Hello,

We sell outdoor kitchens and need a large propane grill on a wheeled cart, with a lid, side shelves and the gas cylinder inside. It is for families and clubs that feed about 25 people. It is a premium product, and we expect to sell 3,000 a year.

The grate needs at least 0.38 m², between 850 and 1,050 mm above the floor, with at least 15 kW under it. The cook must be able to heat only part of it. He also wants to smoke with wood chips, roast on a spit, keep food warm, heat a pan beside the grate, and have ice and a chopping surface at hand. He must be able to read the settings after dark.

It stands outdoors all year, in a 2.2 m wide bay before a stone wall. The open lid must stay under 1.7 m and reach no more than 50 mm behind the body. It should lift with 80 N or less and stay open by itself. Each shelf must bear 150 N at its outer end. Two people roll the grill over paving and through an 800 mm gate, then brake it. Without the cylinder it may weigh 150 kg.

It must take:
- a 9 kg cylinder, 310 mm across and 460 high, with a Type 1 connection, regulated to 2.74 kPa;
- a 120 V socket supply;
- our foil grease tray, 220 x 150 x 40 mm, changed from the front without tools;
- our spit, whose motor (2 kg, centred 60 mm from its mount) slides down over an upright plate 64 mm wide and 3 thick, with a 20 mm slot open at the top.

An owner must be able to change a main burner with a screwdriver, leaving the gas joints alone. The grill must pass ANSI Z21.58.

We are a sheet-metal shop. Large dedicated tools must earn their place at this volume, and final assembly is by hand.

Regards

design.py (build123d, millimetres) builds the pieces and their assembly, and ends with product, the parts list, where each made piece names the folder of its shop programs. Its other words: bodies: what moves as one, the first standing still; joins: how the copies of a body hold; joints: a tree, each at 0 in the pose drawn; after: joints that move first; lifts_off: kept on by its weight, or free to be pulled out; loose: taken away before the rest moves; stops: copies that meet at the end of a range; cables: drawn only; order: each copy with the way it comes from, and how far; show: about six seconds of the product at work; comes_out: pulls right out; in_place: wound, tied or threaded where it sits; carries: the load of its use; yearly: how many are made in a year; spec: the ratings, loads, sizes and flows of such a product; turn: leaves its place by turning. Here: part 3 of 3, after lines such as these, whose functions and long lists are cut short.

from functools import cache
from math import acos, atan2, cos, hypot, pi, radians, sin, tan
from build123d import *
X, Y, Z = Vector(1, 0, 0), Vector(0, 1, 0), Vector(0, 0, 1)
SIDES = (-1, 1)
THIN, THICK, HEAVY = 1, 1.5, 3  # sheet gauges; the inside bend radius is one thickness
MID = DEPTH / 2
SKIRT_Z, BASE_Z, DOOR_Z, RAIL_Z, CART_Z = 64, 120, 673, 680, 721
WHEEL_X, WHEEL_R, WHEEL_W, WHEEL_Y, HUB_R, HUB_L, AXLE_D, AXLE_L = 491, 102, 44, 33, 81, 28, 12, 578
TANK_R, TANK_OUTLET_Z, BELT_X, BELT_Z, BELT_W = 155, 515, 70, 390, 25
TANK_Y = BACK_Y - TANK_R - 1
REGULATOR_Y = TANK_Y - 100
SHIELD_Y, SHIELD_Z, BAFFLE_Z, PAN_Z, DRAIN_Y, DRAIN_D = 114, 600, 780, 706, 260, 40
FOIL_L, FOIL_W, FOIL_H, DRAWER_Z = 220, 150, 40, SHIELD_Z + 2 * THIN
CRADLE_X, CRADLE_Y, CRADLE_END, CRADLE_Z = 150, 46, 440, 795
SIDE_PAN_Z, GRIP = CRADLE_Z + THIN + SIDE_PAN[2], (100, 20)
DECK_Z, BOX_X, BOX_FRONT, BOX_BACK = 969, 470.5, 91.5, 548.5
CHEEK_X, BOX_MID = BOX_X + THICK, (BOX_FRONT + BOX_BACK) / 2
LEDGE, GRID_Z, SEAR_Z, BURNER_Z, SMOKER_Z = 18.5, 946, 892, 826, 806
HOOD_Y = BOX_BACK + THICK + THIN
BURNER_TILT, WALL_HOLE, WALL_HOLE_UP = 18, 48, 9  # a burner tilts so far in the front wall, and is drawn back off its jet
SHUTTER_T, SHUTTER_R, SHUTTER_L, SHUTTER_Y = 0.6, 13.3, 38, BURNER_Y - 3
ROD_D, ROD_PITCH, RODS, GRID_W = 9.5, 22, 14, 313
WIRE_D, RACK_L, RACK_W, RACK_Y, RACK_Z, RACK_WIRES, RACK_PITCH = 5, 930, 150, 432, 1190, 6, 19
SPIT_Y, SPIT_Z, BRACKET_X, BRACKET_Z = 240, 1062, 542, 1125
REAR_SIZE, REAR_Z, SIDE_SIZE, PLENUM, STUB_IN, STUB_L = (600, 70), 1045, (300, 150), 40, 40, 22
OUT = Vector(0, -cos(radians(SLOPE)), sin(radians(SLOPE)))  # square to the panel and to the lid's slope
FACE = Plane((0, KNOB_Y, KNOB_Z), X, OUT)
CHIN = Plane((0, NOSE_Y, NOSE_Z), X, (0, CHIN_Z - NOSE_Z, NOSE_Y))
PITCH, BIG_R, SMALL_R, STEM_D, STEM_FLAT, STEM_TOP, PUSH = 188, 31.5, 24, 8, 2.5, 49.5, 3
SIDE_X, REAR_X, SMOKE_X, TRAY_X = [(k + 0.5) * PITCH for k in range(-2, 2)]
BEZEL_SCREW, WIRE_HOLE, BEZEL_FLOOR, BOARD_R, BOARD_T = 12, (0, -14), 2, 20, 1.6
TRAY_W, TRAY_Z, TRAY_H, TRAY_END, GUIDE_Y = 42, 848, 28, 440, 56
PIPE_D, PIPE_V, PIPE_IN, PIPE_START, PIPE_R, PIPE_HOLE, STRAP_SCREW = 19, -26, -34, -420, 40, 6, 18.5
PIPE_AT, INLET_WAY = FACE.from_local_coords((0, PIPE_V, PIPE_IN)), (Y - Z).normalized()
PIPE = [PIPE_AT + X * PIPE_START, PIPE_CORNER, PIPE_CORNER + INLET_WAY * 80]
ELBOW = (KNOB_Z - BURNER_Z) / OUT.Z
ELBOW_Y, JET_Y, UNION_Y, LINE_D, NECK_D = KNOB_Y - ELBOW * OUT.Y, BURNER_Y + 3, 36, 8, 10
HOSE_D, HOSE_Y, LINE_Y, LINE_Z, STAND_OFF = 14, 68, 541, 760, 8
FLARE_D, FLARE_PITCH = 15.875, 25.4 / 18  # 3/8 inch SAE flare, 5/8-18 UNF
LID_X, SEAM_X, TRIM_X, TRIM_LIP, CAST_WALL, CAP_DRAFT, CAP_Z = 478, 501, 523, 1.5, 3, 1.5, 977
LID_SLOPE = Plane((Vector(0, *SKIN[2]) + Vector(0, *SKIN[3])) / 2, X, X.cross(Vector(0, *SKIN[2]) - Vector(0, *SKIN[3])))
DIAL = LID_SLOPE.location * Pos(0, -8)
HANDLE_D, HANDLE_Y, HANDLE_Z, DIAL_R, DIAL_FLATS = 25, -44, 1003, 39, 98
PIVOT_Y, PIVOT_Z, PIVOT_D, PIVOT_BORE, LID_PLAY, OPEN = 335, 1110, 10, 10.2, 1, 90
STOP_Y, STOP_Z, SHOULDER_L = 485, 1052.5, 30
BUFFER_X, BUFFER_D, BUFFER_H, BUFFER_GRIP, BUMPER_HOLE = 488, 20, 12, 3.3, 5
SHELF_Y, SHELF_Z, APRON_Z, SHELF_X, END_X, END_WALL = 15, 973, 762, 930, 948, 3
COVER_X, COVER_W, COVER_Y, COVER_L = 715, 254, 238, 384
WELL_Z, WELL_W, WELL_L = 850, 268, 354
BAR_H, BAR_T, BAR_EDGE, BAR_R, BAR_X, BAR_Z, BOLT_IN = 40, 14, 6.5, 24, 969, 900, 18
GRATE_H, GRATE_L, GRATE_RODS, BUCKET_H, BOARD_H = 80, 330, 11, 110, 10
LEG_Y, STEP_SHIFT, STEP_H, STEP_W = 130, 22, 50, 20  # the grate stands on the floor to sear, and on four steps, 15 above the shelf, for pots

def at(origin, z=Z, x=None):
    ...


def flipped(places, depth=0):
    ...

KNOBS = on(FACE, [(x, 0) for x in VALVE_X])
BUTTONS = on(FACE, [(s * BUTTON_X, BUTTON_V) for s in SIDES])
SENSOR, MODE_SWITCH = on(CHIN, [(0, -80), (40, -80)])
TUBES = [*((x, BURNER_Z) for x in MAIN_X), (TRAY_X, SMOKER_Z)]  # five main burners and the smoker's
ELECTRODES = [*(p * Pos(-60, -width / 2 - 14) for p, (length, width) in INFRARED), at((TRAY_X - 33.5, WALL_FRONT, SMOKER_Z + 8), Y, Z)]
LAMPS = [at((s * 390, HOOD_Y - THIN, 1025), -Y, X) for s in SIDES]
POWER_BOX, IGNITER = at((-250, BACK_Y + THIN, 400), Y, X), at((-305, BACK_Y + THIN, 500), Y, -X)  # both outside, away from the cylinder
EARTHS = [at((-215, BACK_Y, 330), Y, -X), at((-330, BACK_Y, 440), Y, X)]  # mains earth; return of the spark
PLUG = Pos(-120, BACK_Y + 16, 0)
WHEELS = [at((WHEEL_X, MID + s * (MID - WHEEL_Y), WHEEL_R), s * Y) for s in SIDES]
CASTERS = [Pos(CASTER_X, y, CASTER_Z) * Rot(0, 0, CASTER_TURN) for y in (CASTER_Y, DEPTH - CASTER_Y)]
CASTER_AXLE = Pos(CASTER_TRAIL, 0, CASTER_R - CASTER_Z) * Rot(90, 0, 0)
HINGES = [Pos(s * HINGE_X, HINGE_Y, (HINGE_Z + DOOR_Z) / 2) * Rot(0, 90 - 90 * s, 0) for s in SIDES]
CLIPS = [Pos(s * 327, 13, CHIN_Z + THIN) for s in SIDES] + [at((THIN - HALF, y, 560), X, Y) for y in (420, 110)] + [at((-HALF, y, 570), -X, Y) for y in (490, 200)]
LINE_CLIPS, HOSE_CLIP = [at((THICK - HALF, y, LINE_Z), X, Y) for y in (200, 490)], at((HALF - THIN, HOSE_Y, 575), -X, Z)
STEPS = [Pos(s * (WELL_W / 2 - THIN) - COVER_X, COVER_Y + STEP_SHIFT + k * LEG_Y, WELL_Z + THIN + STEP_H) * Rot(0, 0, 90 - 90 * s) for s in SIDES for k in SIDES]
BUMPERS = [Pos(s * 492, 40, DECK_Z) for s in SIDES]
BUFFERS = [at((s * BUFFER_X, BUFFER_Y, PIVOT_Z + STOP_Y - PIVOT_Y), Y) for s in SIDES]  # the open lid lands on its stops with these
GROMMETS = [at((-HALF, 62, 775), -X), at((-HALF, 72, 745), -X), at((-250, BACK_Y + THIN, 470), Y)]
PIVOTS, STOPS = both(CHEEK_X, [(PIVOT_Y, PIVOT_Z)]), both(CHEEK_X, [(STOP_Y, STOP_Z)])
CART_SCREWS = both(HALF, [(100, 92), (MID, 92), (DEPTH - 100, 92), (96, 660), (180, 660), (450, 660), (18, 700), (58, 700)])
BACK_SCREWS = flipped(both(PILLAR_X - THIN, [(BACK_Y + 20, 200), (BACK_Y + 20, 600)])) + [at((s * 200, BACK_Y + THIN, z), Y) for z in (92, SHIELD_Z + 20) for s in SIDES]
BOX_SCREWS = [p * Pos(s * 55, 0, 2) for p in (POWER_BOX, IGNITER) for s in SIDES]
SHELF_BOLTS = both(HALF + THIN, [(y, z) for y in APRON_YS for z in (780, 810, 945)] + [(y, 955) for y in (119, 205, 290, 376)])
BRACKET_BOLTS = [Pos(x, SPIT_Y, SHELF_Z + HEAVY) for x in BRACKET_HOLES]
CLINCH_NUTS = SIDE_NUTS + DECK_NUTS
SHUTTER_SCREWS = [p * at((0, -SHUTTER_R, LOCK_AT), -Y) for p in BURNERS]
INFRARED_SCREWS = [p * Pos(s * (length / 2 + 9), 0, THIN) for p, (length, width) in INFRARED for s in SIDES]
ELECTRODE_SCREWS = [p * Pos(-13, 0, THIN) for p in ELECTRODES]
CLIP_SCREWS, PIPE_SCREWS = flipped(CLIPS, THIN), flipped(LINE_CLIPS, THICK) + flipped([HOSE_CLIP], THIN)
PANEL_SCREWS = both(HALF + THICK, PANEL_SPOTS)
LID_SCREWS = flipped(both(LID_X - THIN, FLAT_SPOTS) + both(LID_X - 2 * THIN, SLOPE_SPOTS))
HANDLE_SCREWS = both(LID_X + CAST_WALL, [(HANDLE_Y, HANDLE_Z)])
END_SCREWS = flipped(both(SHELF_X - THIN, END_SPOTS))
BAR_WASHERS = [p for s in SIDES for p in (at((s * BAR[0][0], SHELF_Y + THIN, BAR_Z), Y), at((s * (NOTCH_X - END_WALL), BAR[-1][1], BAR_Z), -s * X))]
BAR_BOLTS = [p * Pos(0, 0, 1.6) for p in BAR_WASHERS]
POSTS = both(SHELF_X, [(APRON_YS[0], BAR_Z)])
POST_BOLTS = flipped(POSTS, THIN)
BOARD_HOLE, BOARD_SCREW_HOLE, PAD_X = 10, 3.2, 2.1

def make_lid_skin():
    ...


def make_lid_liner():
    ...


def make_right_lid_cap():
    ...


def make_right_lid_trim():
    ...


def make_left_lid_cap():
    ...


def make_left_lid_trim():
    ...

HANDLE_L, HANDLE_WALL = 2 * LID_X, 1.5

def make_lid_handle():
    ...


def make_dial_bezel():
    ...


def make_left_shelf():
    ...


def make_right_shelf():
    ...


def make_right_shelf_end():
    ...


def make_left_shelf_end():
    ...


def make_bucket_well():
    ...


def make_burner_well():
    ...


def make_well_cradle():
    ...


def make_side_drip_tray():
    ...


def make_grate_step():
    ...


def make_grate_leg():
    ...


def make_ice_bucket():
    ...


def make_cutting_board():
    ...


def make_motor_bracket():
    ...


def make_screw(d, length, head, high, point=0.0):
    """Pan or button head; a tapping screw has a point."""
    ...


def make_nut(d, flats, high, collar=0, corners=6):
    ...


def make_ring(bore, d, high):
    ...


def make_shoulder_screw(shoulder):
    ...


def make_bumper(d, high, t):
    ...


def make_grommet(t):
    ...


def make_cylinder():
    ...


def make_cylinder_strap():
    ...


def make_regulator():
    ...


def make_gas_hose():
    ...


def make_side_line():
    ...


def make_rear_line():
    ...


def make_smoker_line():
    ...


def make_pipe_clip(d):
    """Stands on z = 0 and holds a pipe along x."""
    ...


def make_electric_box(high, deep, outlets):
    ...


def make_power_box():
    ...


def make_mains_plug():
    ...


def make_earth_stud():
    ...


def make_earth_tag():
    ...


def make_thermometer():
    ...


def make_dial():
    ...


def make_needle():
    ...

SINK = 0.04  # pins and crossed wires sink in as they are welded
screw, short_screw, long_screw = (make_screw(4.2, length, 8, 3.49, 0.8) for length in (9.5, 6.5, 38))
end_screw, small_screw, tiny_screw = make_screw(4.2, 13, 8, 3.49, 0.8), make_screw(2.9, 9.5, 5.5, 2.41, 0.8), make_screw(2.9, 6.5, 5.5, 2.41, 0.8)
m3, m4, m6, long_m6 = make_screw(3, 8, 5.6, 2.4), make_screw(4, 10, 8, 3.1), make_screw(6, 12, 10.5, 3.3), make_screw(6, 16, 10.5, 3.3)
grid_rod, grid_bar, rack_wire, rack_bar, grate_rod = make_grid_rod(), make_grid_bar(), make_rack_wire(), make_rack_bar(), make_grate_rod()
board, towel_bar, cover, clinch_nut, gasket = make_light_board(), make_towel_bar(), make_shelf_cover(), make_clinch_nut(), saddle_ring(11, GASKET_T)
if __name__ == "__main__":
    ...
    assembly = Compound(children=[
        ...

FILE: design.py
        *[p * tiny_screw for p in CLIP_SCREWS],  # Clip screw
        POWER_BOX * make_power_box(),  # Power box-1
        PLUG * make_mains_plug(),  # Mains plug-1
        IGNITER * make_electric_box(40, 26, 3),  # Igniter-1
        *[p * screw for p in BOX_SCREWS],  # Box screw

        *[p * make_earth_stud() for p in EARTHS],  # Earth stud
        *[p * Pos(0, 0, THIN) * make_ring(4.3, 8, 0.5) for p in EARTHS],  # Earth washer
        *[p * Pos(0, 0, THIN + 0.5) * make_earth_tag() for p in EARTHS],  # Earth tag
        *[p * Pos(0, 0, THIN + 1.3) * make_nut(4, 7, 3.2) for p in EARTHS],  # Earth nut
        *[p * make_grommet(THICK) for p in GROMMETS[:2]],  # Side grommet
        GROMMETS[2] * make_grommet(THIN),  # Back grommet-1
        Pos() * make_side_line(),  # Side line-1
        Pos() * make_rear_line(),  # Rear line-1
        Pos() * make_smoker_line(),  # Smoker line-1
        Pos() * make_gas_hose(),  # Gas hose-1

        *[p * make_pipe_clip(LINE_D) for p in LINE_CLIPS],  # Line clip
        HOSE_CLIP * make_pipe_clip(HOSE_D),  # Hose clip-1
        *[p * make_screw(4, 6, 8, 3.1) for p in PIPE_SCREWS],  # Pipe screw
        Pos(0, REGULATOR_Y, TANK_OUTLET_Z) * make_regulator(),  # Regulator-1

        Pos(0, TANK_Y, BASE_Z) * make_cylinder(),  # Cylinder-1
        Pos(0, TANK_Y, BELT_Z) * make_cylinder_strap(),  # Cylinder strap-1
        Pos() * make_lid_skin(),  # Lid skin-1
        Pos() * make_lid_liner(),  # Lid liner-1
        Pos() * make_left_lid_cap(),  # Left lid cap-1
        Pos() * make_right_lid_cap(),  # Right lid cap-1
        Pos() * make_left_lid_trim(),  # Left lid trim-1
        Pos() * make_right_lid_trim(),  # Right lid trim-1
        *[p * long_screw for p in LID_SCREWS],  # Lid screw
        at((0, HANDLE_Y, HANDLE_Z), X) * make_lid_handle(),  # Lid handle-1
        *[p * make_ring(6, HANDLE_D - 2 * HANDLE_WALL, 16) for p in flipped(HANDLE_SCREWS, CAST_WALL)],  # Tube insert
        *[p * long_m6 for p in HANDLE_SCREWS],  # Handle bolt
        DIAL * make_dial_bezel(),  # Dial bezel-1
        DIAL * make_thermometer(),  # Thermometer-1
        DIAL * make_dial(),  # Dial-1
        DIAL * Rot(0, 0, 42) * make_needle(),  # Needle-1
        *[p * make_nut(10, 16, 5) for p in flipped([DIAL], THIN)],  # Dial nut
        *[p * make_shoulder_screw(SHOULDER_L) for p in PIVOTS],  # Pivot screw
        *[p * make_shoulder_screw(SHOULDER_L) for p in STOPS],  # Lid stop
        *[p * make_bumper(12, CAP_Z - DECK_Z + 0.4, THIN) for p in BUMPERS],  # Bumper
        *[p * make_bumper(BUFFER_D, BUFFER_H, BUFFER_GRIP) for p in BUFFERS],  # Lid buffer
        Pos() * make_left_shelf(),  # Left shelf-1
        Pos() * make_right_shelf(),  # Right shelf-1
        *[p * m6 for p in SHELF_BOLTS],  # Shelf bolt
        Pos() * make_left_shelf_end(),  # Left shelf end-1
        Pos() * make_right_shelf_end(),  # Right shelf end-1
        *[p * end_screw for p in END_SCREWS],  # End screw
        *[Pos(0, 0, BAR_Z) * Rot(0, 90 - 90 * s, 0) * towel_bar for s in SIDES],  # Towel bar
        *[p * make_ring(6.4, 18, 1.6) for p in BAR_WASHERS],  # Bar washer
        *[p * long_m6 for p in BAR_BOLTS],  # Bar bolt
        *[p * make_ring(6.4, 12, BAR_X - BAR_T / 2 - SHELF_X) for p in POSTS],  # Bar post
        *[p * make_screw(6, 40, 10.5, 3.3) for p in POST_BOLTS],  # Post bolt
        Pos(-COVER_X, COVER_Y, WELL_Z) * make_burner_well(),  # Burner well-1
        *[p * make_grate_step() for p in STEPS],  # Grate step
        Pos(-COVER_X, 0, 0) * make_well_cradle(),  # Well cradle-1
        Pos(-COVER_X, 0, SIDE_PAN_Z) * make_side_drip_tray(),  # Side drip tray-1
        Pos(COVER_X, COVER_Y, WELL_Z) * make_bucket_well(),  # Bucket well-1
        *[Pos(s * COVER_X, COVER_Y, SHELF_Z) * cover for s in SIDES],  # Shelf cover
        *[Pos(-COVER_X, COVER_Y + s * LEG_Y, WELL_Z + THIN) * make_grate_leg() for s in SIDES],  # Grate leg
        *[at((-COVER_X + (k - (GRATE_RODS - 1) / 2) * 20, COVER_Y, WELL_Z + THIN + GRATE_H + WIRE_D - SINK), Y) * grate_rod for k in range(GRATE_RODS)],  # Grate rod
        Pos(COVER_X, COVER_Y, WELL_Z + THIN) * make_ice_bucket(),  # Ice bucket-1
        Pos(COVER_X, COVER_Y, WELL_Z + THIN + BUCKET_H) * make_cutting_board(),  # Cutting board-1
        Pos(BRACKET_X, SPIT_Y, SHELF_Z) * make_motor_bracket(),  # Motor bracket-1
        *[p * make_ring(6.4, 12, SHELF_Z - DECK_Z) for p in flipped(BRACKET_BOLTS, HEAVY)],  # Bracket spacer
        *[p * long_m6 for p in BRACKET_BOLTS],  # Bracket bolt
    ])


def copies(name, count, first=1):
    return [f"{name}-{k}" for k in range(first, first + count)]


def put(names, way=Z, travel=30):
    return {"put": [names] if isinstance(names, str) else names, "from": Vector(way), "travel": travel}


def lead(names, *moves):
    """The way in, as straight moves from the place outward."""
    return {"put": [names] if isinstance(names, str) else names, "path": [Vector(move) for move in moves]}


def fit(name, places, travel=20, first=1):
    """Each copy comes in along the z axis of its place."""
    return [put(copy, Plane(p).z_dir, travel) for copy, p in zip(copies(name, len(places), first), places)]


def from_below(name, places, first=1):
    """Each copy comes up inside a shelf, past the lip of its apron."""
    return [lead(copy, Plane(p).z_dir * 20, Y * (8 if p.position.Y < MID else -8), Z * -250) for copy, p in zip(copies(name, len(places), first), places)]


def group(name, first, steps, way, travel):
    return [{"group": name, "steps": [{"put": [first]}, *steps]}, put("@" + name, way, travel)]


def made(material, finish, *names):
    return {name: {"folder": name.lower().replace(" ", "_"), "material": material, "finish": finish} for name in names}


def bought(what, finish, *names, **more):
    return {name: {"bought": what, "finish": finish, **more} for name in names}


def fastener(what, *names, **more):
    return bought(what, STEEL, *names, material=V2A, **more)


def hard_fastener(what, *names):
    """Hardened, to bite into stainless sheet."""
    return bought(what, STEEL, *names, material="stainless steel 420")


def thread(male, d, pitch, start, end):
    return {"male": male, "d": d, "pitch": pitch, "from": start, "to": end}


def hinge(name, place, axis, on="frame", **more):
    return {"name": name, "type": "hinge", "on": on, "moves": name, "at": place.position, "axis": axis, **more}


def knob_group(k):
    pin, clip, core, grip, cap = KNOB_PARTS[k - 1]
    return group(f"knob {k}", core, [put(clip, -OUT, 50), put(grip, OUT, 35), put(cap, OUT, 15)], OUT, 60)


def burner_group(k, name):
    """From above: it goes through the front wall tilted, onto its jet, and is let down on its rail. It comes out the same way."""
    x, z = TUBES[k]
    build = group(f"burner {k + 1}", name, [put(f"Air shutter-{k + 1}", -Y, 40), *fit("Shutter screw", SHUTTER_SCREWS[k:k + 1], first=k + 1)], Z, 0)[0]
    return [build, {**lead(f"@burner {k + 1}", Y * 16, Y * 41 + Z * 12, Z * 180, Y * -600), "turn": {"at": (x, SHUTTER_Y, z), "axis": X, "angle": BURNER_TILT}}]


def shelf_group(k, s, side, wells):
    end = [put(f"Bar post-{k + 1}", s * X, 40), put(f"Towel bar-{k + 1}", (s, -0.3, 0), 520), *(put(f"Bar {part}-{2 * k + 2}", -s * X, 40) for part in ("washer", "bolt"))]
    steps = [*wells, *group(f"{side} end", f"{side} shelf end-1", end, s * X, 450), *from_below("End screw", END_SCREWS[4 * k:][:4], 4 * k + 1),
             lead(f"Post bolt-{k + 1}", X * -s * 60, Y * 4, Z * -200), *(lead(f"Bar {part}-{2 * k + 1}", Y * 30, Z * -200) for part in ("washer", "bolt"))]
    return group(f"{side} shelf", f"{side} shelf-1", steps, s * X, 60)


def door_group(k, s):
    door, liner, pull, leaf = parts = DOOR_PARTS[k - 1]
    screws = {**put(copies("Hinge screw", 3, 3 * k - 2), -s * X, 12), "aside": dict.fromkeys(parts, Y * -80)}
    return [*group(f"door {k}", door, [put(liner, Y), put(pull), put([f"Fixed leaf-{k}", leaf], s * X)], -Y, 130), screws]


def head_side_group(s, side, *more):
    nuts = [n for n, p in enumerate(CLINCH_NUTS) if p.position.X * s > 0]
    return group(f"{side} head side", f"{side} head side-1", [*(put(f"Clinch nut-{n + 1}", Plane(CLINCH_NUTS[n]).z_dir, 8) for n in nuts), *more], s * X, 60)


V2A, STEEL, DARK = "stainless steel 304", "stainless steel", "#3c3d3f"
KINDS = [("Main", "Large", k) for k in range(1, 6)] + [("Line", "Small", k) for k in range(1, 4)]
KNOB_PARTS = [[f"{valve} stem-{k}", f"Knob insert-{n}", f"{size} knob-{k}", f"{size} grip-{k}", f"{size} knob cap-{k}"] for n, (valve, size, k) in enumerate(KINDS, 1)]
KNOB_PARTS.append(["Tray stem-1", "Knob insert-9", "Tray knob-1", "Small grip-4", "Small knob cap-4"])
RACK_PARTS = [*copies("Rack wire", RACK_WIRES), *copies("Rack rod", 2)]
DOOR_PARTS = [[f"Door-{k}", f"Door liner-{k}", f"Door pull-{k}", f"Door leaf-{k}"] for k in (1, 2)]
KNOB_NAMES = [f"knob {k}" for k in range(1, 9)]
NECK = Vector(0, OUT.Z, OUT.Y)
VALVE_THREADS = [t for s in SIDES for t in (thread(False, 3, 0.5, (s * BEZEL_SCREW, 0, -THIN), (s * BEZEL_SCREW, 0, -4)),
                                            thread(False, 4, 0.7, (0, PIPE_V, PIPE_IN + s * STRAP_SCREW), (0, PIPE_V + 10, PIPE_IN + s * STRAP_SCREW)))]
JET_THREAD = thread(False, 6, 0.75, NECK * (JET_Y - ELBOW_Y) - Z * ELBOW, NECK * (JET_Y - ELBOW_Y - 10) - Z * ELBOW)


def wire(colour, *points, d=2):
    points = [Vector(p) for p in points]
    ways = [(b - a).normalized() for a, b in zip(points[:1] + points, points[1:] + points[-1:])]
    return {"d": d, "finish": colour + " rubber", "through": [["frame", p, way] for p, way in zip(points, ways)]}


def pole(place, x, y, z, way=(0, 0, -8)):
    """A terminal's tip, and a point a little way out from it."""
    return [(place * Pos(x, y, z)).position, (place * Pos(Vector(x, y, z) + way)).position]


def wiring():
    """12 V goes to both buttons. The left one feeds the igniter, the right one the oven lamps. The mode switch feeds the boards, straight or through the sensor."""
    def behind(x, v=WIRE_HOLE[1], n=-6):
        return FACE.from_local_coords((x, v, n))

    def riser(x):
        """Up to the boards, between the panel and the manifold."""
        return [behind(x, -50, -30), behind(x, -46), behind(x, -16)]

    supply, igniter = ([pole(p, s * 3, -y, z, (0, -10, 0)) for s in SIDES] for p, y, z in ((POWER_BOX, 35, 15), (IGNITER, 25, 13)))
    spark, light = ([pole(p, s * 3, 0, -25) for s in SIDES] for p in BUTTONS)
    (zero, signal, plus), (always, common, auto) = ([pole(p, k * 3, 0, -15) for k in (-1, 0, 1)] for p in (SENSOR, MODE_SWITCH))
    boards = [[pole(p, s * PAD_X, WIRE_HOLE[1], BEZEL_FLOOR) for s in SIDES] for p in sorted(KNOBS, key=lambda p: p.position.X)]
    lamps, (earth, ground) = [[pole(p, s * 3, 0, -17) for s in SIDES] for p in LAMPS], (pole(p, 16, 0, 3.5, (8, 0, 0)) for p in EARTHS)
    outlets, tails = [pole(IGNITER, 20 * k, 28, 13, (0, 12, 0)) for k in (-1, 0, 1)], [pole(p, 0, 0, -15) for p in ELECTRODES]
    back, side = ([(p * Pos(0, 0, z)).position for z in (10, 0, -12)] for p in (GROMMETS[2], GROMMETS[1]))
    clips, wall, outer = ([(p * Pos(way * s * 15, 2, 11)).position for p in places for s in SIDES] for places, way in ((CLIPS[:2], 1), (CLIPS[2:4], -1), (CLIPS[4:], -1)))
    outside = [(-377, 558, 550), (-505, 560, 562), (-525, 556, 567), *outer, (-527, 145, 590)]  # the spark leads keep out of the cabinet
    trunk, low, high = [(-440, 480, 560), *wall, (-480, 65, 630), (-470, 50, 760)], [(-310, 480, 480)], [(-470, 48, 800)]
    channels = [[(s * 470, 40, 860), (s * 505, 100, 860), (s * 505, 300, 860), (s * 500, 560, 860), (s * 430, 572, 950)] for s in SIDES]
    runs = [("red", supply[0], back + low + trunk, spark[0]), ("black", supply[1], [], igniter[1]), ("red", igniter[0], back + low + trunk, spark[1]),
            ("black", igniter[1], back + low + trunk + riser(-410), boards[0][1]), ("red", spark[0], clips, light[0]),
            ("red", light[1], clips[::-1] + high + channels[0], lamps[0][0]), ("red", light[1], [(470, 20, 830), *channels[1]], lamps[1][0]),
            ("red", light[0], clips[:1:-1], common), ("red", auto, [], plus), ("red", always, [], signal),
            ("red", signal, riser(-30), boards[4][0]), ("black", zero, riser(-24), boards[4][1]),
            ("white", outlets[0], outside + [(-530, 170, 740), (-545, 178, 830), (-590, 178, 828)], tails[1]),
            ("white", outlets[1], outside + side + [(-470, 50, 760)] + high + channels[0] + [(-100, 580, 990)], tails[0]),
            ("white", outlets[2], outside + side + [(-300, 100, 745), (200, 100, 745)], tails[2]),
            ("green", pole(POWER_BOX, 30, 35, 15, (0, 10, 0)), [], earth), ("black", igniter[1], [], ground)]
    for k, colour in enumerate(("red", "black")):
        runs += [(colour, a[k], [], b[k]) for a, b in zip(boards, boards[1:-1])]
        runs += [(colour, boards[-2][k], [behind(TRAY_X + s * 40, -26) for s in SIDES], boards[-1][k])]
    runs += [("black", boards[end][1], [behind(s * 410), *channels[end]], lamps[end][1]) for s, end in zip(SIDES, (0, -1))]
    cord = wire("black", *pole(POWER_BOX, 0, 45, 15, (0, 40, 0)), PLUG.position + (-115, 0, 60), *pole(PLUG, 0, 0, 13, (-50, 0, 0))[::-1], d=7)
    return [cord, *(wire(colour, *start, *between, *end[::-1]) for colour, start, between, end in runs)]


product = {
    "name": "Five-burner stainless gas grill",
    "yearly": 3000,
    "pieces": {
        **made("steel DC01", "black paint", "Base", "Caster rail", "Floor rail"),
        **made("galvanised steel DX51D", "zinc steel", "Heat shield", "Drawer guide", "Grease drawer", "Valve strap"),
        **made("stainless steel 430", STEEL, "Left cart side", "Right cart side", "Cart back", "Front rail", "Door", "Door liner", "Door pull", "Drip pan", "Side drip tray"),
        **made(V2A, STEEL, "Axle", "Hub cap", "Firebox side", "Cheek plate", "Firebox front", "Firebox back", "Burner rail", "Rear hood", "Left head side", "Right head side", "Vent strip",
               "Rack bracket", "Tray guide", "Burner", "Smoker burner", "Air shutter", "Cross light", "Sear plate", "Grid bar", "Grid rod", "Rack bar", "Rack wire", "Rack rod",
               "Control panel", "Manifold", "Manifold cap", "Chip tray", "Tray lid", "Tray flange", "Lid skin", "Lid liner", "Lid handle", "Left shelf", "Right shelf", "Burner well",
               "Well cradle", "Bucket well", "Shelf cover", "Grate step", "Grate leg", "Grate rod", "Motor bracket"),
        **made("brass C360", "brass", "Gas inlet", "Main jet", "Smoker jet", "Tray stem"),
        **made("aluminium A380", "dark grey paint", "Left lid cap", "Right lid cap"),
        **made("aluminium A380", "chrome", "Left lid trim", "Right lid trim", "Dial bezel"),
        **made("aluminium 6063-T6", "chrome", "Towel bar"),
        **made("zinc", "chrome", "Left panel cap", "Right panel cap", "Large bezel", "Small bezel", "Large knob cap", "Small knob cap"),
        **made("PC", "#3cb4f0 plastic", "Large knob", "Small knob"),
        "Tray knob": {"folder": "small_knob", "material": "PC", "finish": "#1c1d20 plastic"},
        **made("silicone", "black rubber", "Large grip", "Small grip"),
        **made("PP", "black plastic", "Wheel", "Ice bucket"),
        **made("ASA", DARK + " plastic", "Left shelf end", "Right shelf end"),
        **made("HDPE", "white plastic", "Cutting board"),
        **made("FR4", "green plastic", "Light board"),
        **hard_fastener("TAPPING 4.2x9.5", "Cart screw", "Back screw", "Catch screw", "Burner screw", "Infrared screw", "Electrode screw", "Panel screw", "Box screw"),
        **hard_fastener("TAPPING 4.2x6.5", "Hinge screw", "Cross screw"),
        **hard_fastener("TAPPING 4.2x13", "End screw"),
        **hard_fastener("TAPPING 4.2x38", "Lid screw"),
        **hard_fastener("TAPPING 2.9x6.5", "Shutter screw", "Switch screw", "Clip screw"),
        **hard_fastener("TAPPING 2.9x9.5", "Tray screw"),
        **fastener("ISO7045 M3x8", "Bezel screw"),
        **fastener("ISO7045 M4x10", "Strap screw"),
        **fastener("ISO7045 M4x6", "Pipe screw"),
        **fastener("stand-off pipe clip 8 mm with M4 boss", "Line clip", threads=[thread(False, 4, 0.7, (0, 0, 0), (0, 0, STAND_OFF - 1.5))]),
        **fastener("stand-off pipe clip 14 mm with M4 boss", "Hose clip", threads=[thread(False, 4, 0.7, (0, 0, 0), (0, 0, STAND_OFF - 1.5))]),
        **fastener("plain weld pin ISO 13918 UT 6x40", "Sear pin"),
        **fastener("ISO7380 M6x12", "Head bolt", "Shelf bolt"),
        **fastener("ISO7380 M6x16", "Handle bolt", "Bar bolt", "Bracket bolt"),
        **fastener("ISO7380 M6x40", "Post bolt"),
        **fastener("round spacer 12 x 6.4 x 32", "Bar post"),
        **fastener("round spacer 12 x 6.4 x 4", "Bracket spacer"),
        **hard_fastener("CLINCH M6", "Clinch nut"),
        **hard_fastener("STUD M4x8", "Earth stud"),
        **fastener("serrated lock washer DIN 6798 A 4.3", "Earth washer"),
        **bought("ring terminal for an M4 stud, tinned", "zinc steel", "Earth tag", material="copper"),
        **fastener("ISO4032 M4", "Earth nut"),
        **fastener("mould-in spring clip for an 8 mm D stem", "Knob insert"),
        **fastener("large washer ISO 7093 M6", "Bar washer"),
        **fastener("ISO7089 M12", "Axle washer"),
        **fastener("ISO7040 M12", "Axle nut"),
        **fastener("ISO4035 M10x1", "Dial nut", "Holder nut"),
        **fastener("all-metal self-locking square weld nut M8, sizes of DIN 928", "Cheek nut", threads=[thread(False, 8, 1.25, (0, 0, 0), (0, 0, 6.5))]),
        **fastener("panel nut M16x1", "Button nut", threads=[thread(False, 16, 1, (0, 0, 0), (0, 0, 3))]),
        **fastener("panel nut M20x1", "Lamp nut", threads=[thread(False, 20, 1, (0, 0, 0), (0, 0, 5))]),
        **fastener("shoulder screw ISO 7379 10x30 M8", "Pivot screw", "Lid stop", threads=[thread(True, 8, 1.25, (0, 0, 0), (0, 0, -13))]),
        **fastener("weld-in tube insert M6 for 22 mm bore", "Tube insert", threads=[thread(False, 6, 1, (0, 0, 0), (0, 0, 16))]),
        **bought("square weld nut DIN 928 M10", "black paint", "Caster nut", material="mild steel S235", threads=[thread(False, 10, 1.5, (0, 0, 0), (0, 0, 8))]),
        **bought("swivel caster 63 mm with brake, M10 stem, 60 kg", "zinc steel", "Caster stem", threads=[thread(True, 10, 1.5, (0, 0, 0), (0, 0, 14))]),
        **bought("swivel caster 63 mm with brake, M10 stem, 60 kg", "zinc steel", "Caster fork"),
        **bought("swivel caster 63 mm with brake, M10 stem, 60 kg", DARK + " plastic", "Caster wheel", material="PA6"),
        **fastener("continuous stop hinge 540 mm, 110 degrees", "Fixed leaf", "Door leaf"),
        **bought("magnetic door catch 30 N", "black plastic", "Door catch", material="PA6", grams=25),
        **bought("disposable foil drip tray 220 x 150", "aluminium", "Foil tray", material="aluminium 1050-H14", grams=15),
        **bought("push-turn grill gas valve with piezo pilot, for 19 mm manifold", "brass", "Main valve", material="brass CW617N", grams=110, threads=[*VALVE_THREADS, JET_THREAD]),
        **bought("push-turn grill gas valve with piezo pilot, for 19 mm manifold", "brass", "Main stem", material="brass CW617N", grams=25),
        **bought("push-turn grill gas valve with 8 mm union, for 19 mm manifold", "brass", "Line valve", material="brass CW617N", grams=90, threads=VALVE_THREADS),

        **bought("push-turn grill gas valve with 8 mm union, for 19 mm manifold", "brass", "Line stem", material="brass CW617N", grams=25),
        **bought("saddle gasket 11 x 6 x 1 for 19 mm manifold", "black rubber", "Valve gasket", material="rubber FKM"),
        **bought("bulkhead jet elbow M10x1 with 8 mm union", "brass", "Jet holder", material="brass CW617N", threads=[
            thread(True, NECK_D, 1, (0, 0, 0), (0, 0, 12)), thread(False, 6, 0.75, (0, 0, JET_Y - GUIDE_Y), (0, 0, JET_Y - GUIDE_Y - 10))]),
        **bought("webbing strap 25 mm with cam buckle, 1.2 kN", "black plastic", "Cylinder strap", material="PA6", flexible=True),
        **fastener("corrugated gas line 8 mm", "Side line", "Rear line", "Smoker line", flexible=True),

        **bought("propane hose with 3/8 flare nut", "black rubber", "Gas hose", material="rubber NBR", threads=[
            thread(False, FLARE_D, FLARE_PITCH, PIPE[-1] + INLET_WAY * 9, PIPE[-1] + INLET_WAY * 19)]),
        **bought("propane regulator 2.74 kPa 30 kW with flow limiter and Type 1 nut", "zinc steel", "Regulator", material="zinc", grams=350, threads=[
            thread(False, 33.3, 4.23, (0, TANK_Y - REGULATOR_Y - 45, 0), (0, TANK_Y - REGULATOR_Y - 27, 0))]),
        **bought("propane cylinder 9 kg", "white paint", "Cylinder", material="mild steel S235", grams=8000, threads=[
            thread(True, 33.3, 4.23, (0, -45, TANK_OUTLET_Z - BASE_Z), (0, -22, TANK_OUTLET_Z - BASE_Z))]),
        **fastener("ceramic infrared gas burner 5.3 kW with 1.3 mm jet", "Rear burner", grams=800),
        **bought("ceramic infrared gas burner 5.3 kW with 1.3 mm jet", "#d9c9a3 paint", "Rear tile", material="ceramic", grams=450),
        **fastener("ceramic infrared gas burner 4.1 kW with 1.15 mm jet", "Side burner", grams=700),
        **bought("ceramic infrared gas burner 4.1 kW with 1.15 mm jet", "#d9c9a3 paint", "Side tile", material="ceramic", grams=500),
        **bought("ceramic spark electrode", "white paint", "Electrode", material="ceramic", grams=10),
        **bought("oven lamp 12 V 10 W with glass lens", "clear", "Oven lamp", material="glass", grams=70, threads=[thread(True, 20, 1, (0, 0, 0), (0, 0, -12))]),
        **fastener("momentary push button switch 16 mm 12 V 3 A IP65", "Spark button", grams=15, threads=[thread(True, 16, 1, (0, 0, 0), (0, 0, -14))]),
        **fastener("latching push button switch 16 mm 12 V 3 A IP65", "Light button", grams=15, threads=[thread(True, 16, 1, (0, 0, 0), (0, 0, -14))]),
        **bought("three-wire PNP proximity sensor 12 V, 0.5 A output", DARK + " plastic", "Proximity sensor", material="PBT-GF30", grams=15),
        **bought("changeover slide switch on-off-on 12 V 3 A", "black plastic", "Mode switch", material="PBT-GF30", grams=5),
        **bought("screw-down cable clip", "black plastic", "Cable clip", material="PA6"),
        **bought("outdoor power supply with fuse and earth terminal, 120 V AC in, 12 V DC 36 W out", "black plastic", "Power box", material="PC V0", grams=300),
        **bought("earthed mains plug NEMA 5-15P, moulded on its three-core cord", "black plastic", "Mains plug", material="PVC", grams=20),
        **bought("spark igniter module 12 V 2 W, three outlets, in a rainproof IP65 case", "black plastic", "Igniter", material="PBT-GF30 V0", grams=80),
        **bought("grommet for a 16 mm hole", "black rubber", "Side grommet", "Back grommet", material="silicone"),
        **bought("push-in bumper 12 x 8", "black rubber", "Bumper", material="silicone"),
        **bought("push-in bumper 20 x 12, 60 Shore A", "black rubber", "Lid buffer", material="silicone"),
        **fastener("bimetal lid thermometer 78 mm, 40 to 370 C", "Thermometer", grams=90, threads=[thread(True, 10, 1, (0, 0, 2), (0, 0, -10))]),
        **bought("bimetal lid thermometer 78 mm, 40 to 370 C", "black paint", "Dial", material="aluminium 5052-H32"),
        **fastener("bimetal lid thermometer 78 mm, 40 to 370 C", "Needle"),
    },
    "bodies": {
        "frame": ["Base-1"],
        "lid": ["Lid skin-1", "Lid liner-1", "Left lid cap-1", "Right lid cap-1", "Left lid trim-1", "Right lid trim-1", "Lid handle-1", "Dial bezel-1", "Thermometer-1",
                "Dial-1", "Needle-1", "Dial nut-1", *copies("Lid screw", 8), *copies("Tube insert", 2), *copies("Handle bolt", 2), *copies("Lid buffer", 2)],
        **{f"door {k}": parts for k, parts in enumerate(DOOR_PARTS, 1)},
        **{f"knob {n}": parts for n, parts in enumerate(KNOB_PARTS[:8], 1)},
        "chip tray": ["Chip tray-1", "Tray lid-1", "Tray flange-1", *copies("Tray screw", 2), "Small bezel-4", *KNOB_PARTS[8]],
        "drip pan": ["Drip pan-1"], "grease drawer": ["Grease drawer-1", "Foil tray-1"], "side tray": ["Side drip tray-1"],
        **{f"wheel {k}": [f"Wheel-{k}", f"Hub cap-{k}"] for k in (1, 2)},
        **{f"swivel {k}": [f"Caster fork-{k}"] for k in (1, 2)},
        **{f"caster {k}": [f"Caster wheel-{k}"] for k in (1, 2)},
        **{f"cover {k}": [f"Shelf cover-{k}"] for k in (1, 2)},
    },
    "joins": [
        # TIG all round; the gas train is then leak-tested at 3.5 kPa
        ["Manifold cap-1", "Manifold-1", "weld"],
        # Spot, projection and stud welds; the handle's inserts are TIG-welded
        *[[rail, "Base-1", "weld"] for rail in ("Caster rail-1", *copies("Floor rail", 2))], *[[nut, "Caster rail-1", "weld"] for nut in copies("Caster nut", 2)],
        *[[f"{wall}-1", f"Firebox side-{k}", "weld"] for wall in ("Firebox front", "Firebox back", "Rear hood") for k in (1, 2)],
        *[[piece, "Firebox back-1", "weld"] for piece in ("Rear hood-1", *copies("Burner rail", 6), *copies("Sear pin", 5, 6))],
        *[[piece, "Firebox front-1", "weld"] for piece in ("Vent strip-1", "Tray guide-1", *copies("Sear pin", 5))], ["Drawer guide-1", "Heat shield-1", "weld"],
        ["Well cradle-1", "Left shelf-1", "weld"], *[[step, "Burner well-1", "weld"] for step in copies("Grate step", 4)],
        *[[f"{side} head side-1", other, "weld"] for k, side in ((1, "Left"), (2, "Right")) for other in (f"Firebox side-{k}", "Vent strip-1")],
        *[[piece, f"Firebox side-{k}", "weld"] for k in (1, 2) for piece in (f"Rack bracket-{k}", f"Cheek plate-{k}")],
        *[[f"Cheek nut-{n}", f"Cheek plate-{k}", "weld"] for k in (1, 2) for n in (k, k + 2)], *[[piece, door, "weld"] for door, *pieces in DOOR_PARTS for piece in pieces],
        ["Burner well-1", "Left shelf-1", "weld"], ["Bucket well-1", "Right shelf-1", "weld"], *[[plug, "Lid handle-1", "weld"] for plug in copies("Tube insert", 2)],
        *[[wire, bar, "weld"] for k in range(3) for wire in copies("Grid rod", RODS, k * RODS + 1) for bar in copies("Grid bar", 2, 2 * k + 1)],
        *[[wire, bar, "weld"] for wire in RACK_PARTS for bar in copies("Rack bar", 5)],
        *[[wire, leg, "weld"] for wire in copies("Grate rod", GRATE_RODS) for leg in copies("Grate leg", 2)],
        # Silver braze by torch
        ["Gas inlet-1", "Manifold-1", "solder"], ["Tray stem-1", "Tray flange-1", "solder"],
        *[[f"Clinch nut-{n}", f"{'Left' if p.position.X < 0 else 'Right'} head side-1", "press"] for n, p in enumerate(CLINCH_NUTS, 1)],
        *[[stud, "Cart back-1", "press"] for stud in copies("Earth stud", 2)],
        *[[f"Hub cap-{k}", f"Wheel-{k}", "snap"] for k in (1, 2)],
        *[[strap, "Manifold-1", "clamp"] for strap in copies("Valve strap", 8)],
        *[[clip, "Rear line-1", "clamp"] for clip in copies("Line clip", 2)], ["Hose clip-1", "Gas hose-1", "clamp"], *[["Cylinder strap-1", other, "tie"] for other in ("Cart back-1", "Cylinder-1")],
        *[join for pin, clip, core, grip, cap in KNOB_PARTS for join in ([clip, pin, "clamp"], [core, clip, "overmould"], [core, grip, "press"], [core, cap, "glue"])],
        *[[f"{line} line-1", f"Line valve-{k}", "crimp"] for k, line in enumerate(("Side", "Rear", "Smoker"), 1)],
        *[[f"{line} line-1", f"{line} burner-1", "crimp"] for line in ("Side", "Rear")], ["Smoker line-1", "Jet holder-1", "crimp"],
        ["Gas hose-1", "Regulator-1", "crimp"], *[[ring, "Left head side-1", "snap"] for ring in copies("Side grommet", 2)], ["Back grommet-1", "Cart back-1", "snap"],
        *[[bumper, "Vent strip-1", "snap"] for bumper in copies("Bumper", 2)], ["Lid buffer-1", "Left lid cap-1", "snap"], ["Lid buffer-2", "Right lid cap-1", "snap"],
        *[[piece, wall, "rests"] for piece in copies("Sear plate", 5) for wall in ("Firebox front-1", "Firebox back-1")],
        *[[bar, ("Firebox front-1", "Firebox back-1")[k % 2], "rests"] for k, bar in enumerate(copies("Grid bar", 6))],
        ["Rack bar-1", "Rack bracket-1", "rests"], ["Rack bar-5", "Rack bracket-2", "rests"], *[[leg, "Burner well-1", "rests"] for leg in copies("Grate leg", 2)],
        ["Ice bucket-1", "Bucket well-1", "rests"], ["Cutting board-1", "Ice bucket-1", "rests"], ["Cylinder-1", "Base-1", "rests"],
        ["Foil tray-1", "Grease drawer-1", "rests"], ["Tray lid-1", "Chip tray-1", "rests"],
    ],
    "joints": [
        hinge("lid", PIVOTS[1], -X, range=[0, OPEN], holds_by="hand"),  # its own weight holds it shut and, past centre, open
        *[hinge(f"door {k}", p, s * Z, range=[0, 110], holds_by="hand") for k, p, s in zip((1, 2), HINGES, SIDES)],  # a magnet holds each shut; no soft closer
        *[hinge(name, p, OUT, type="turn-slide", range={"slide": [-PUSH, 0], "turn": [0, 180]}, holds_by=[f"{valve} valve-{k}", f"{valve} stem-{k}"]) for name, p, (valve, size, k) in zip(KNOB_NAMES, KNOBS, KINDS)],
        {"name": "chip tray", "type": "slide", "on": "frame", "moves": "chip tray", "at": (TRAY_X, 200, TRAY_Z), "axis": -Y, "range": [0, 480], "comes_out": True},
        {"name": "drip pan", "type": "slide", "on": "frame", "moves": "drip pan", "at": (0, BOX_MID, PAN_Z), "axis": Y, "range": [0, 400], "comes_out": True, "lifts_off": True},
        {"name": "grease drawer", "type": "slide", "on": "frame", "moves": "grease drawer", "at": (0, DRAIN_Y, DRAWER_Z), "axis": -Y, "range": [0, 230], "comes_out": True,
         "lifts_off": True, "after": {"door 1": 100, "door 2": 100}},
        {"name": "side tray", "type": "slide", "on": "frame", "moves": "side tray", "at": (-COVER_X, COVER_Y, CRADLE_Z), "axis": Y, "range": [0, 440], "comes_out": True, "lifts_off": True},
        *[hinge(f"wheel {k}", p, Y) for k, p in enumerate(WHEELS, 1)],
        *[hinge(f"swivel {k}", p, Z) for k, p in enumerate(CASTERS, 1)],
        *[hinge(f"caster {k}", p * CASTER_AXLE, Plane(p * CASTER_AXLE).z_dir, f"swivel {k}") for k, p in enumerate(CASTERS, 1)],
        *[{"name": f"cover {k}", "type": "slide", "on": "frame", "moves": f"cover {k}", "at": (s * COVER_X, COVER_Y, SHELF_Z), "axis": Z, "range": [0, 120], "loose": True}
          for k, s in enumerate(SIDES, 1)],
    ],
    "stops": [
        {"joint": "lid", "at": 0, "between": ["Right lid cap-1", "Bumper-2"]}, {"joint": "lid", "at": OPEN, "between": ["Lid buffer-2", "Lid stop-2"]},
        *[{"joint": f"door {k}", "at": 0, "between": [f"Door liner-{k}", f"Door catch-{k}"]} for k in (1, 2)],
        {"joint": "chip tray", "at": 0, "between": ["Tray flange-1", "Control panel-1"]}, {"joint": "drip pan", "at": 0, "between": ["Drip pan-1", "Heat shield-1"]},
        {"joint": "grease drawer", "at": 0, "between": ["Grease drawer-1", "Drawer guide-1"]}, {"joint": "side tray", "at": 0, "between": ["Side drip tray-1", "Well cradle-1"]},
    ],
    "cables": wiring(),
    "order": [
        {"put": ["Base-1"]},
        *group("caster rail", "Caster rail-1", [put(copies("Caster nut", 2), Z, 40)], -Z, 70), put(copies("Floor rail", 2), -Z, 70),
        *[put([f"Caster {part}-{k}" for part in ("stem", "fork", "wheel")], -Z, 60) for k in (1, 2)],
        put(copies("Door catch", 2)), put(copies("Catch screw", 4)),
        put("Left cart side-1", -X, 160), put(copies("Cable clip", 2, 3), X), put(copies("Clip screw", 2, 3), -X), put(copies("Cable clip", 2, 5), -X), put(copies("Clip screw", 2, 5), X),
        *group("shield", "Heat shield-1", [put("Drawer guide-1", Z, 200)], X, 160), put("Front rail-1", -Y, 90), put("Right cart side-1", X, 160),
        *fit("Cart screw", CART_SCREWS), put("Hose clip-1", -X), put("Pipe screw-3", X),
        *group("back", "Cart back-1", [
            *fit("Earth stud", flipped(EARTHS)), put("Power box-1", Y, 40), put("Igniter-1", Y, 40), *fit("Box screw", BOX_SCREWS), put("Back grommet-1", Y),
            *[step for part in ("washer", "tag", "nut") for step in fit(f"Earth {part}", EARTHS)]], Y, 90),
        *fit("Back screw", BACK_SCREWS), put("Mains plug-1", Y, 60),
        put("Axle-1", -Y, AXLE_L + 20), *fit("Axle washer", WHEELS, 60), *fit("Wheel", WHEELS, 60), *fit("Axle washer", WHEELS, 40, 3), *fit("Axle nut", WHEELS, 40), *fit("Hub cap", WHEELS),
        *group("head", "Firebox front-1", [
            put(copies("Sear pin", 5), Z, 90), put("Tray guide-1", -Y, 60),
            *group("left cheek", "Firebox side-1", [put(["Cheek plate-1", "Rack bracket-1"], X), put(["Cheek nut-1", "Cheek nut-3"], X)], -X, 40),
            *group("back wall", "Firebox back-1", [put(copies("Sear pin", 5, 6), Z, 90), put(copies("Burner rail", 6), -Y)], Y, 90), put("Rear hood-1", X, 960),
            *group("right cheek", "Firebox side-2", [put(["Cheek plate-2", "Rack bracket-2"], -X), put(["Cheek nut-2", "Cheek nut-4"], -X)], X, 40),
            put("Vent strip-1", -Y, 100), *head_side_group(-1, "Left", put(copies("Line clip", 2), X, 60), put(copies("Pipe screw", 2), -X)), *head_side_group(1, "Right"),
            put("Jet holder-1", -Y, 80), put("Holder nut-1", Y, 40), put("Smoker jet-1", Y), put("Electrode-3", Y, 60), *fit("Electrode screw", ELECTRODE_SCREWS[2:], first=3),
            put(copies("Bumper", 2)), put(copies("Side grommet", 2), -X), *fit("Lid stop", STOPS),
            *group("panel", "Control panel-1", [
                put(["Spark button-1", "Light button-1"], OUT, 40), put(copies("Button nut", 2), -OUT, 130), put(["Proximity sensor-1", "Mode switch-1"], -CHIN.z_dir, 150),
                put(copies("Switch screw", 4), CHIN.z_dir), put(copies("Cable clip", 2), Y), put(copies("Clip screw", 2), -Z),
                *group("gas train", "Manifold-1", [
                    put("Manifold cap-1", -X), put("Gas inlet-1", INLET_WAY), put(copies("Valve gasket", 8), FACE.y_dir),
                    *[put([f"{valve} valve-{k}", f"{valve} stem-{k}"], FACE.y_dir, 40) for valve, size, k in KINDS],
                    put(copies("Valve strap", 8), -FACE.y_dir), put(copies("Strap screw", 16), -FACE.y_dir), put(copies("Main jet", 5), Y, 100)], -OUT, 180),
                put([*copies("Large bezel", 5), *copies("Small bezel", 3)], OUT, 60), put(copies("Light board", 8), OUT, 60), put(copies("Bezel screw", 16), OUT, 60),
                *[step for k in range(1, 9) for step in knob_group(k)],
            ], -Y, 260),
            put("Left panel cap-1", -X, 60), put("Right panel cap-1", X, 60), *fit("Panel screw", PANEL_SCREWS),
            *[step for k, name in enumerate([*copies("Burner", 5), "Smoker burner-1"]) for step in burner_group(k, name)], lead(copies("Burner screw", 6), Z * 180, Y * -600),
            lead("Cross light-1", Z * 160, Y * -600), lead(copies("Cross screw", 5), Z * 160, Y * -600),
            put(["Rear burner-1", "Rear tile-1"], -Y, 100), *fit("Infrared screw", INFRARED_SCREWS[:2]), put("Electrode-1", -Y, 60), *fit("Electrode screw", ELECTRODE_SCREWS[:1]),
            *fit("Oven lamp", LAMPS, 60), put(copies("Lamp nut", 2), Y), *[{"put": [f"{line} line-1"], "in_place": "threaded"} for line in ("Smoker", "Rear")],
        ], Z, 70),
        put(copies("Head bolt", 4), -Z),
        *shelf_group(0, -1, "Left", [*group("well", "Burner well-1", [put(copies("Grate step", 4), Z, 100)], -Z, 230), put("Well cradle-1", -Z, 230)]),
        *shelf_group(1, 1, "Right", [put("Bucket well-1", -Z, 230)]),
        *from_below("Shelf bolt", SHELF_BOLTS),
        put(copies("Bracket spacer", 2)), put("Motor bracket-1"), put(copies("Bracket bolt", 2)),
        put(["Side burner-1", "Side tile-1"], Z, 160), put(copies("Infrared screw", 2, 3), Z, 140), put("Electrode-2", Z, 150), put("Electrode screw-2", Z, 140),
        {"put": ["Side line-1"], "in_place": "threaded"}, put("Side drip tray-1", Y, 450),
        lead(copies("Sear plate", 5), Z * 56, Y * -18, Z * 22, Y * -620),
        *[step for k in range(3) for step in group(f"grid {k + 1}", f"Grid bar-{2 * k + 1}", [
            put(copies("Grid rod", RODS, k * RODS + 1)), put(f"Grid bar-{2 * k + 2}", -Z)], Z, 24)],
        *group("rack", "Rack bar-1", [put(RACK_PARTS), put(copies("Rack bar", 4, 2), -Z)], Z, 15),
        *group("lid", "Lid skin-1", [
            put("Lid liner-1", -LID_SLOPE.z_dir, 300), put("Dial bezel-1", LID_SLOPE.z_dir), put(["Thermometer-1", "Dial-1", "Needle-1"], LID_SLOPE.z_dir, 70), put("Dial nut-1", -LID_SLOPE.z_dir, 60),
            put("Left lid cap-1", -X), *group("handle", "Lid handle-1", [put("Tube insert-1", -X), put("Tube insert-2", X)], -Y, 60), put("Right lid cap-1", X),
            *fit("Handle bolt", HANDLE_SCREWS, 45), put("Left lid trim-1", -X), put("Right lid trim-1", X), *fit("Lid screw", LID_SCREWS, 45), *fit("Lid buffer", BUFFERS)], Z, 400),
        *fit("Pivot screw", PIVOTS, 70),
        *group("side grate", "Grate leg-1", [put(copies("Grate rod", GRATE_RODS)), put("Grate leg-2", -Z)], Z, 140),
        put("Ice bucket-1", Z, 140), put("Cutting board-1", Z, 60), put(copies("Shelf cover", 2)),
        *group("chip drawer", "Tray flange-1", [
            put("Tray stem-1", OUT), put("Chip tray-1", -OUT), put("Tray lid-1"), put("Small bezel-4", OUT, 60), put(copies("Tray screw", 2), OUT, 60),
            *knob_group(9)], -Y, 540),
        put("Drip pan-1", Y, 450), *group("grease drawer", "Grease drawer-1", [put("Foil tray-1", Z, 50)], -Y, 350),
        lead("Cylinder-1", Z * 42, Y * -550), put("Regulator-1", -Y, 340), *[{"put": [name], "in_place": "threaded"} for name in ("Gas hose-1", "Cylinder strap-1")],
        *door_group(1, -1), *door_group(2, 1),
    ],
    "show": [
        {"move": {"lid": OPEN, "door 1": 100, "door 2": 100, "cover 1": 110}, "seconds": 1.5},
        {"move": {f"{name}.slide": -PUSH for name in KNOB_NAMES}, "light": True, "seconds": 0.3},
        {"move": {f"{name}.{how}": to for name in KNOB_NAMES for how, to in (("turn", 90), ("slide", 0))}, "seconds": 0.8},
        {"move": {"chip tray": 250, "grease drawer": 120}, "seconds": 1},
        {"move": {"chip tray": 0, "grease drawer": 0, **{f"{name}.turn": 0 for name in KNOB_NAMES}}, "seconds": 1},
        {"move": {"lid": 0, "door 1": 0, "door 2": 0, "cover 1": 0}, "seconds": 1.5},
    ],
    "carries": [{"on": ["Left shelf-1"], "newtons": 150}, {"on": ["Right shelf-1"], "newtons": 150}, {"on": copies("Grid rod", 3 * RODS), "newtons": 200},
                {"on": RACK_PARTS, "newtons": 50}, {"on": ["Cylinder-1"], "newtons": 90}, {"on": copies("Grate rod", GRATE_RODS), "newtons": 100},
                *[{"on": [bar], "newtons": 200} for bar in copies("Towel bar", 2)]],
    "spec": {
        "size": [1970, None, 1360], "grams": 135000, "volts": 120, "watts": 28,
        "hot": {name: heat for heat, names in (
            (900, ["Rear tile-1", "Side tile-1"]), (400, [*copies("Burner", 5), "Smoker burner-1", "Rear burner-1", "Side burner-1", *copies("Sear plate", 5)]),
            (350, [*copies("Grid rod", 3 * RODS), "Tray lid-1"]), (300, [*copies("Burner rail", 6), "Lid liner-1"]),
            (250, ["Firebox front-1", "Firebox back-1", *copies("Firebox side", 2), "Rear hood-1", "Burner well-1"]), (150, ["Lid skin-1", "Drip pan-1"])) for name in names},
        "flows": [{"of": "propane", "bar": 0.0274, "in": PIPE[-1] + INLET_WAY * 20, "out": out, "open": {f"knob {k}.turn": 90}, "shut": {f"knob {k}.turn": 0}, "bore": bore}
                  for k, out, bore in ((3, (0, 300, BURNER_Z), 1), (6, (-COVER_X, COVER_Y, WELL_Z + 15), 1), (7, (0, HOOD_Y - 15, REAR_Z), 1), (8, (TRAY_X, 300, SMOKER_Z), 0.8))],
    },
}
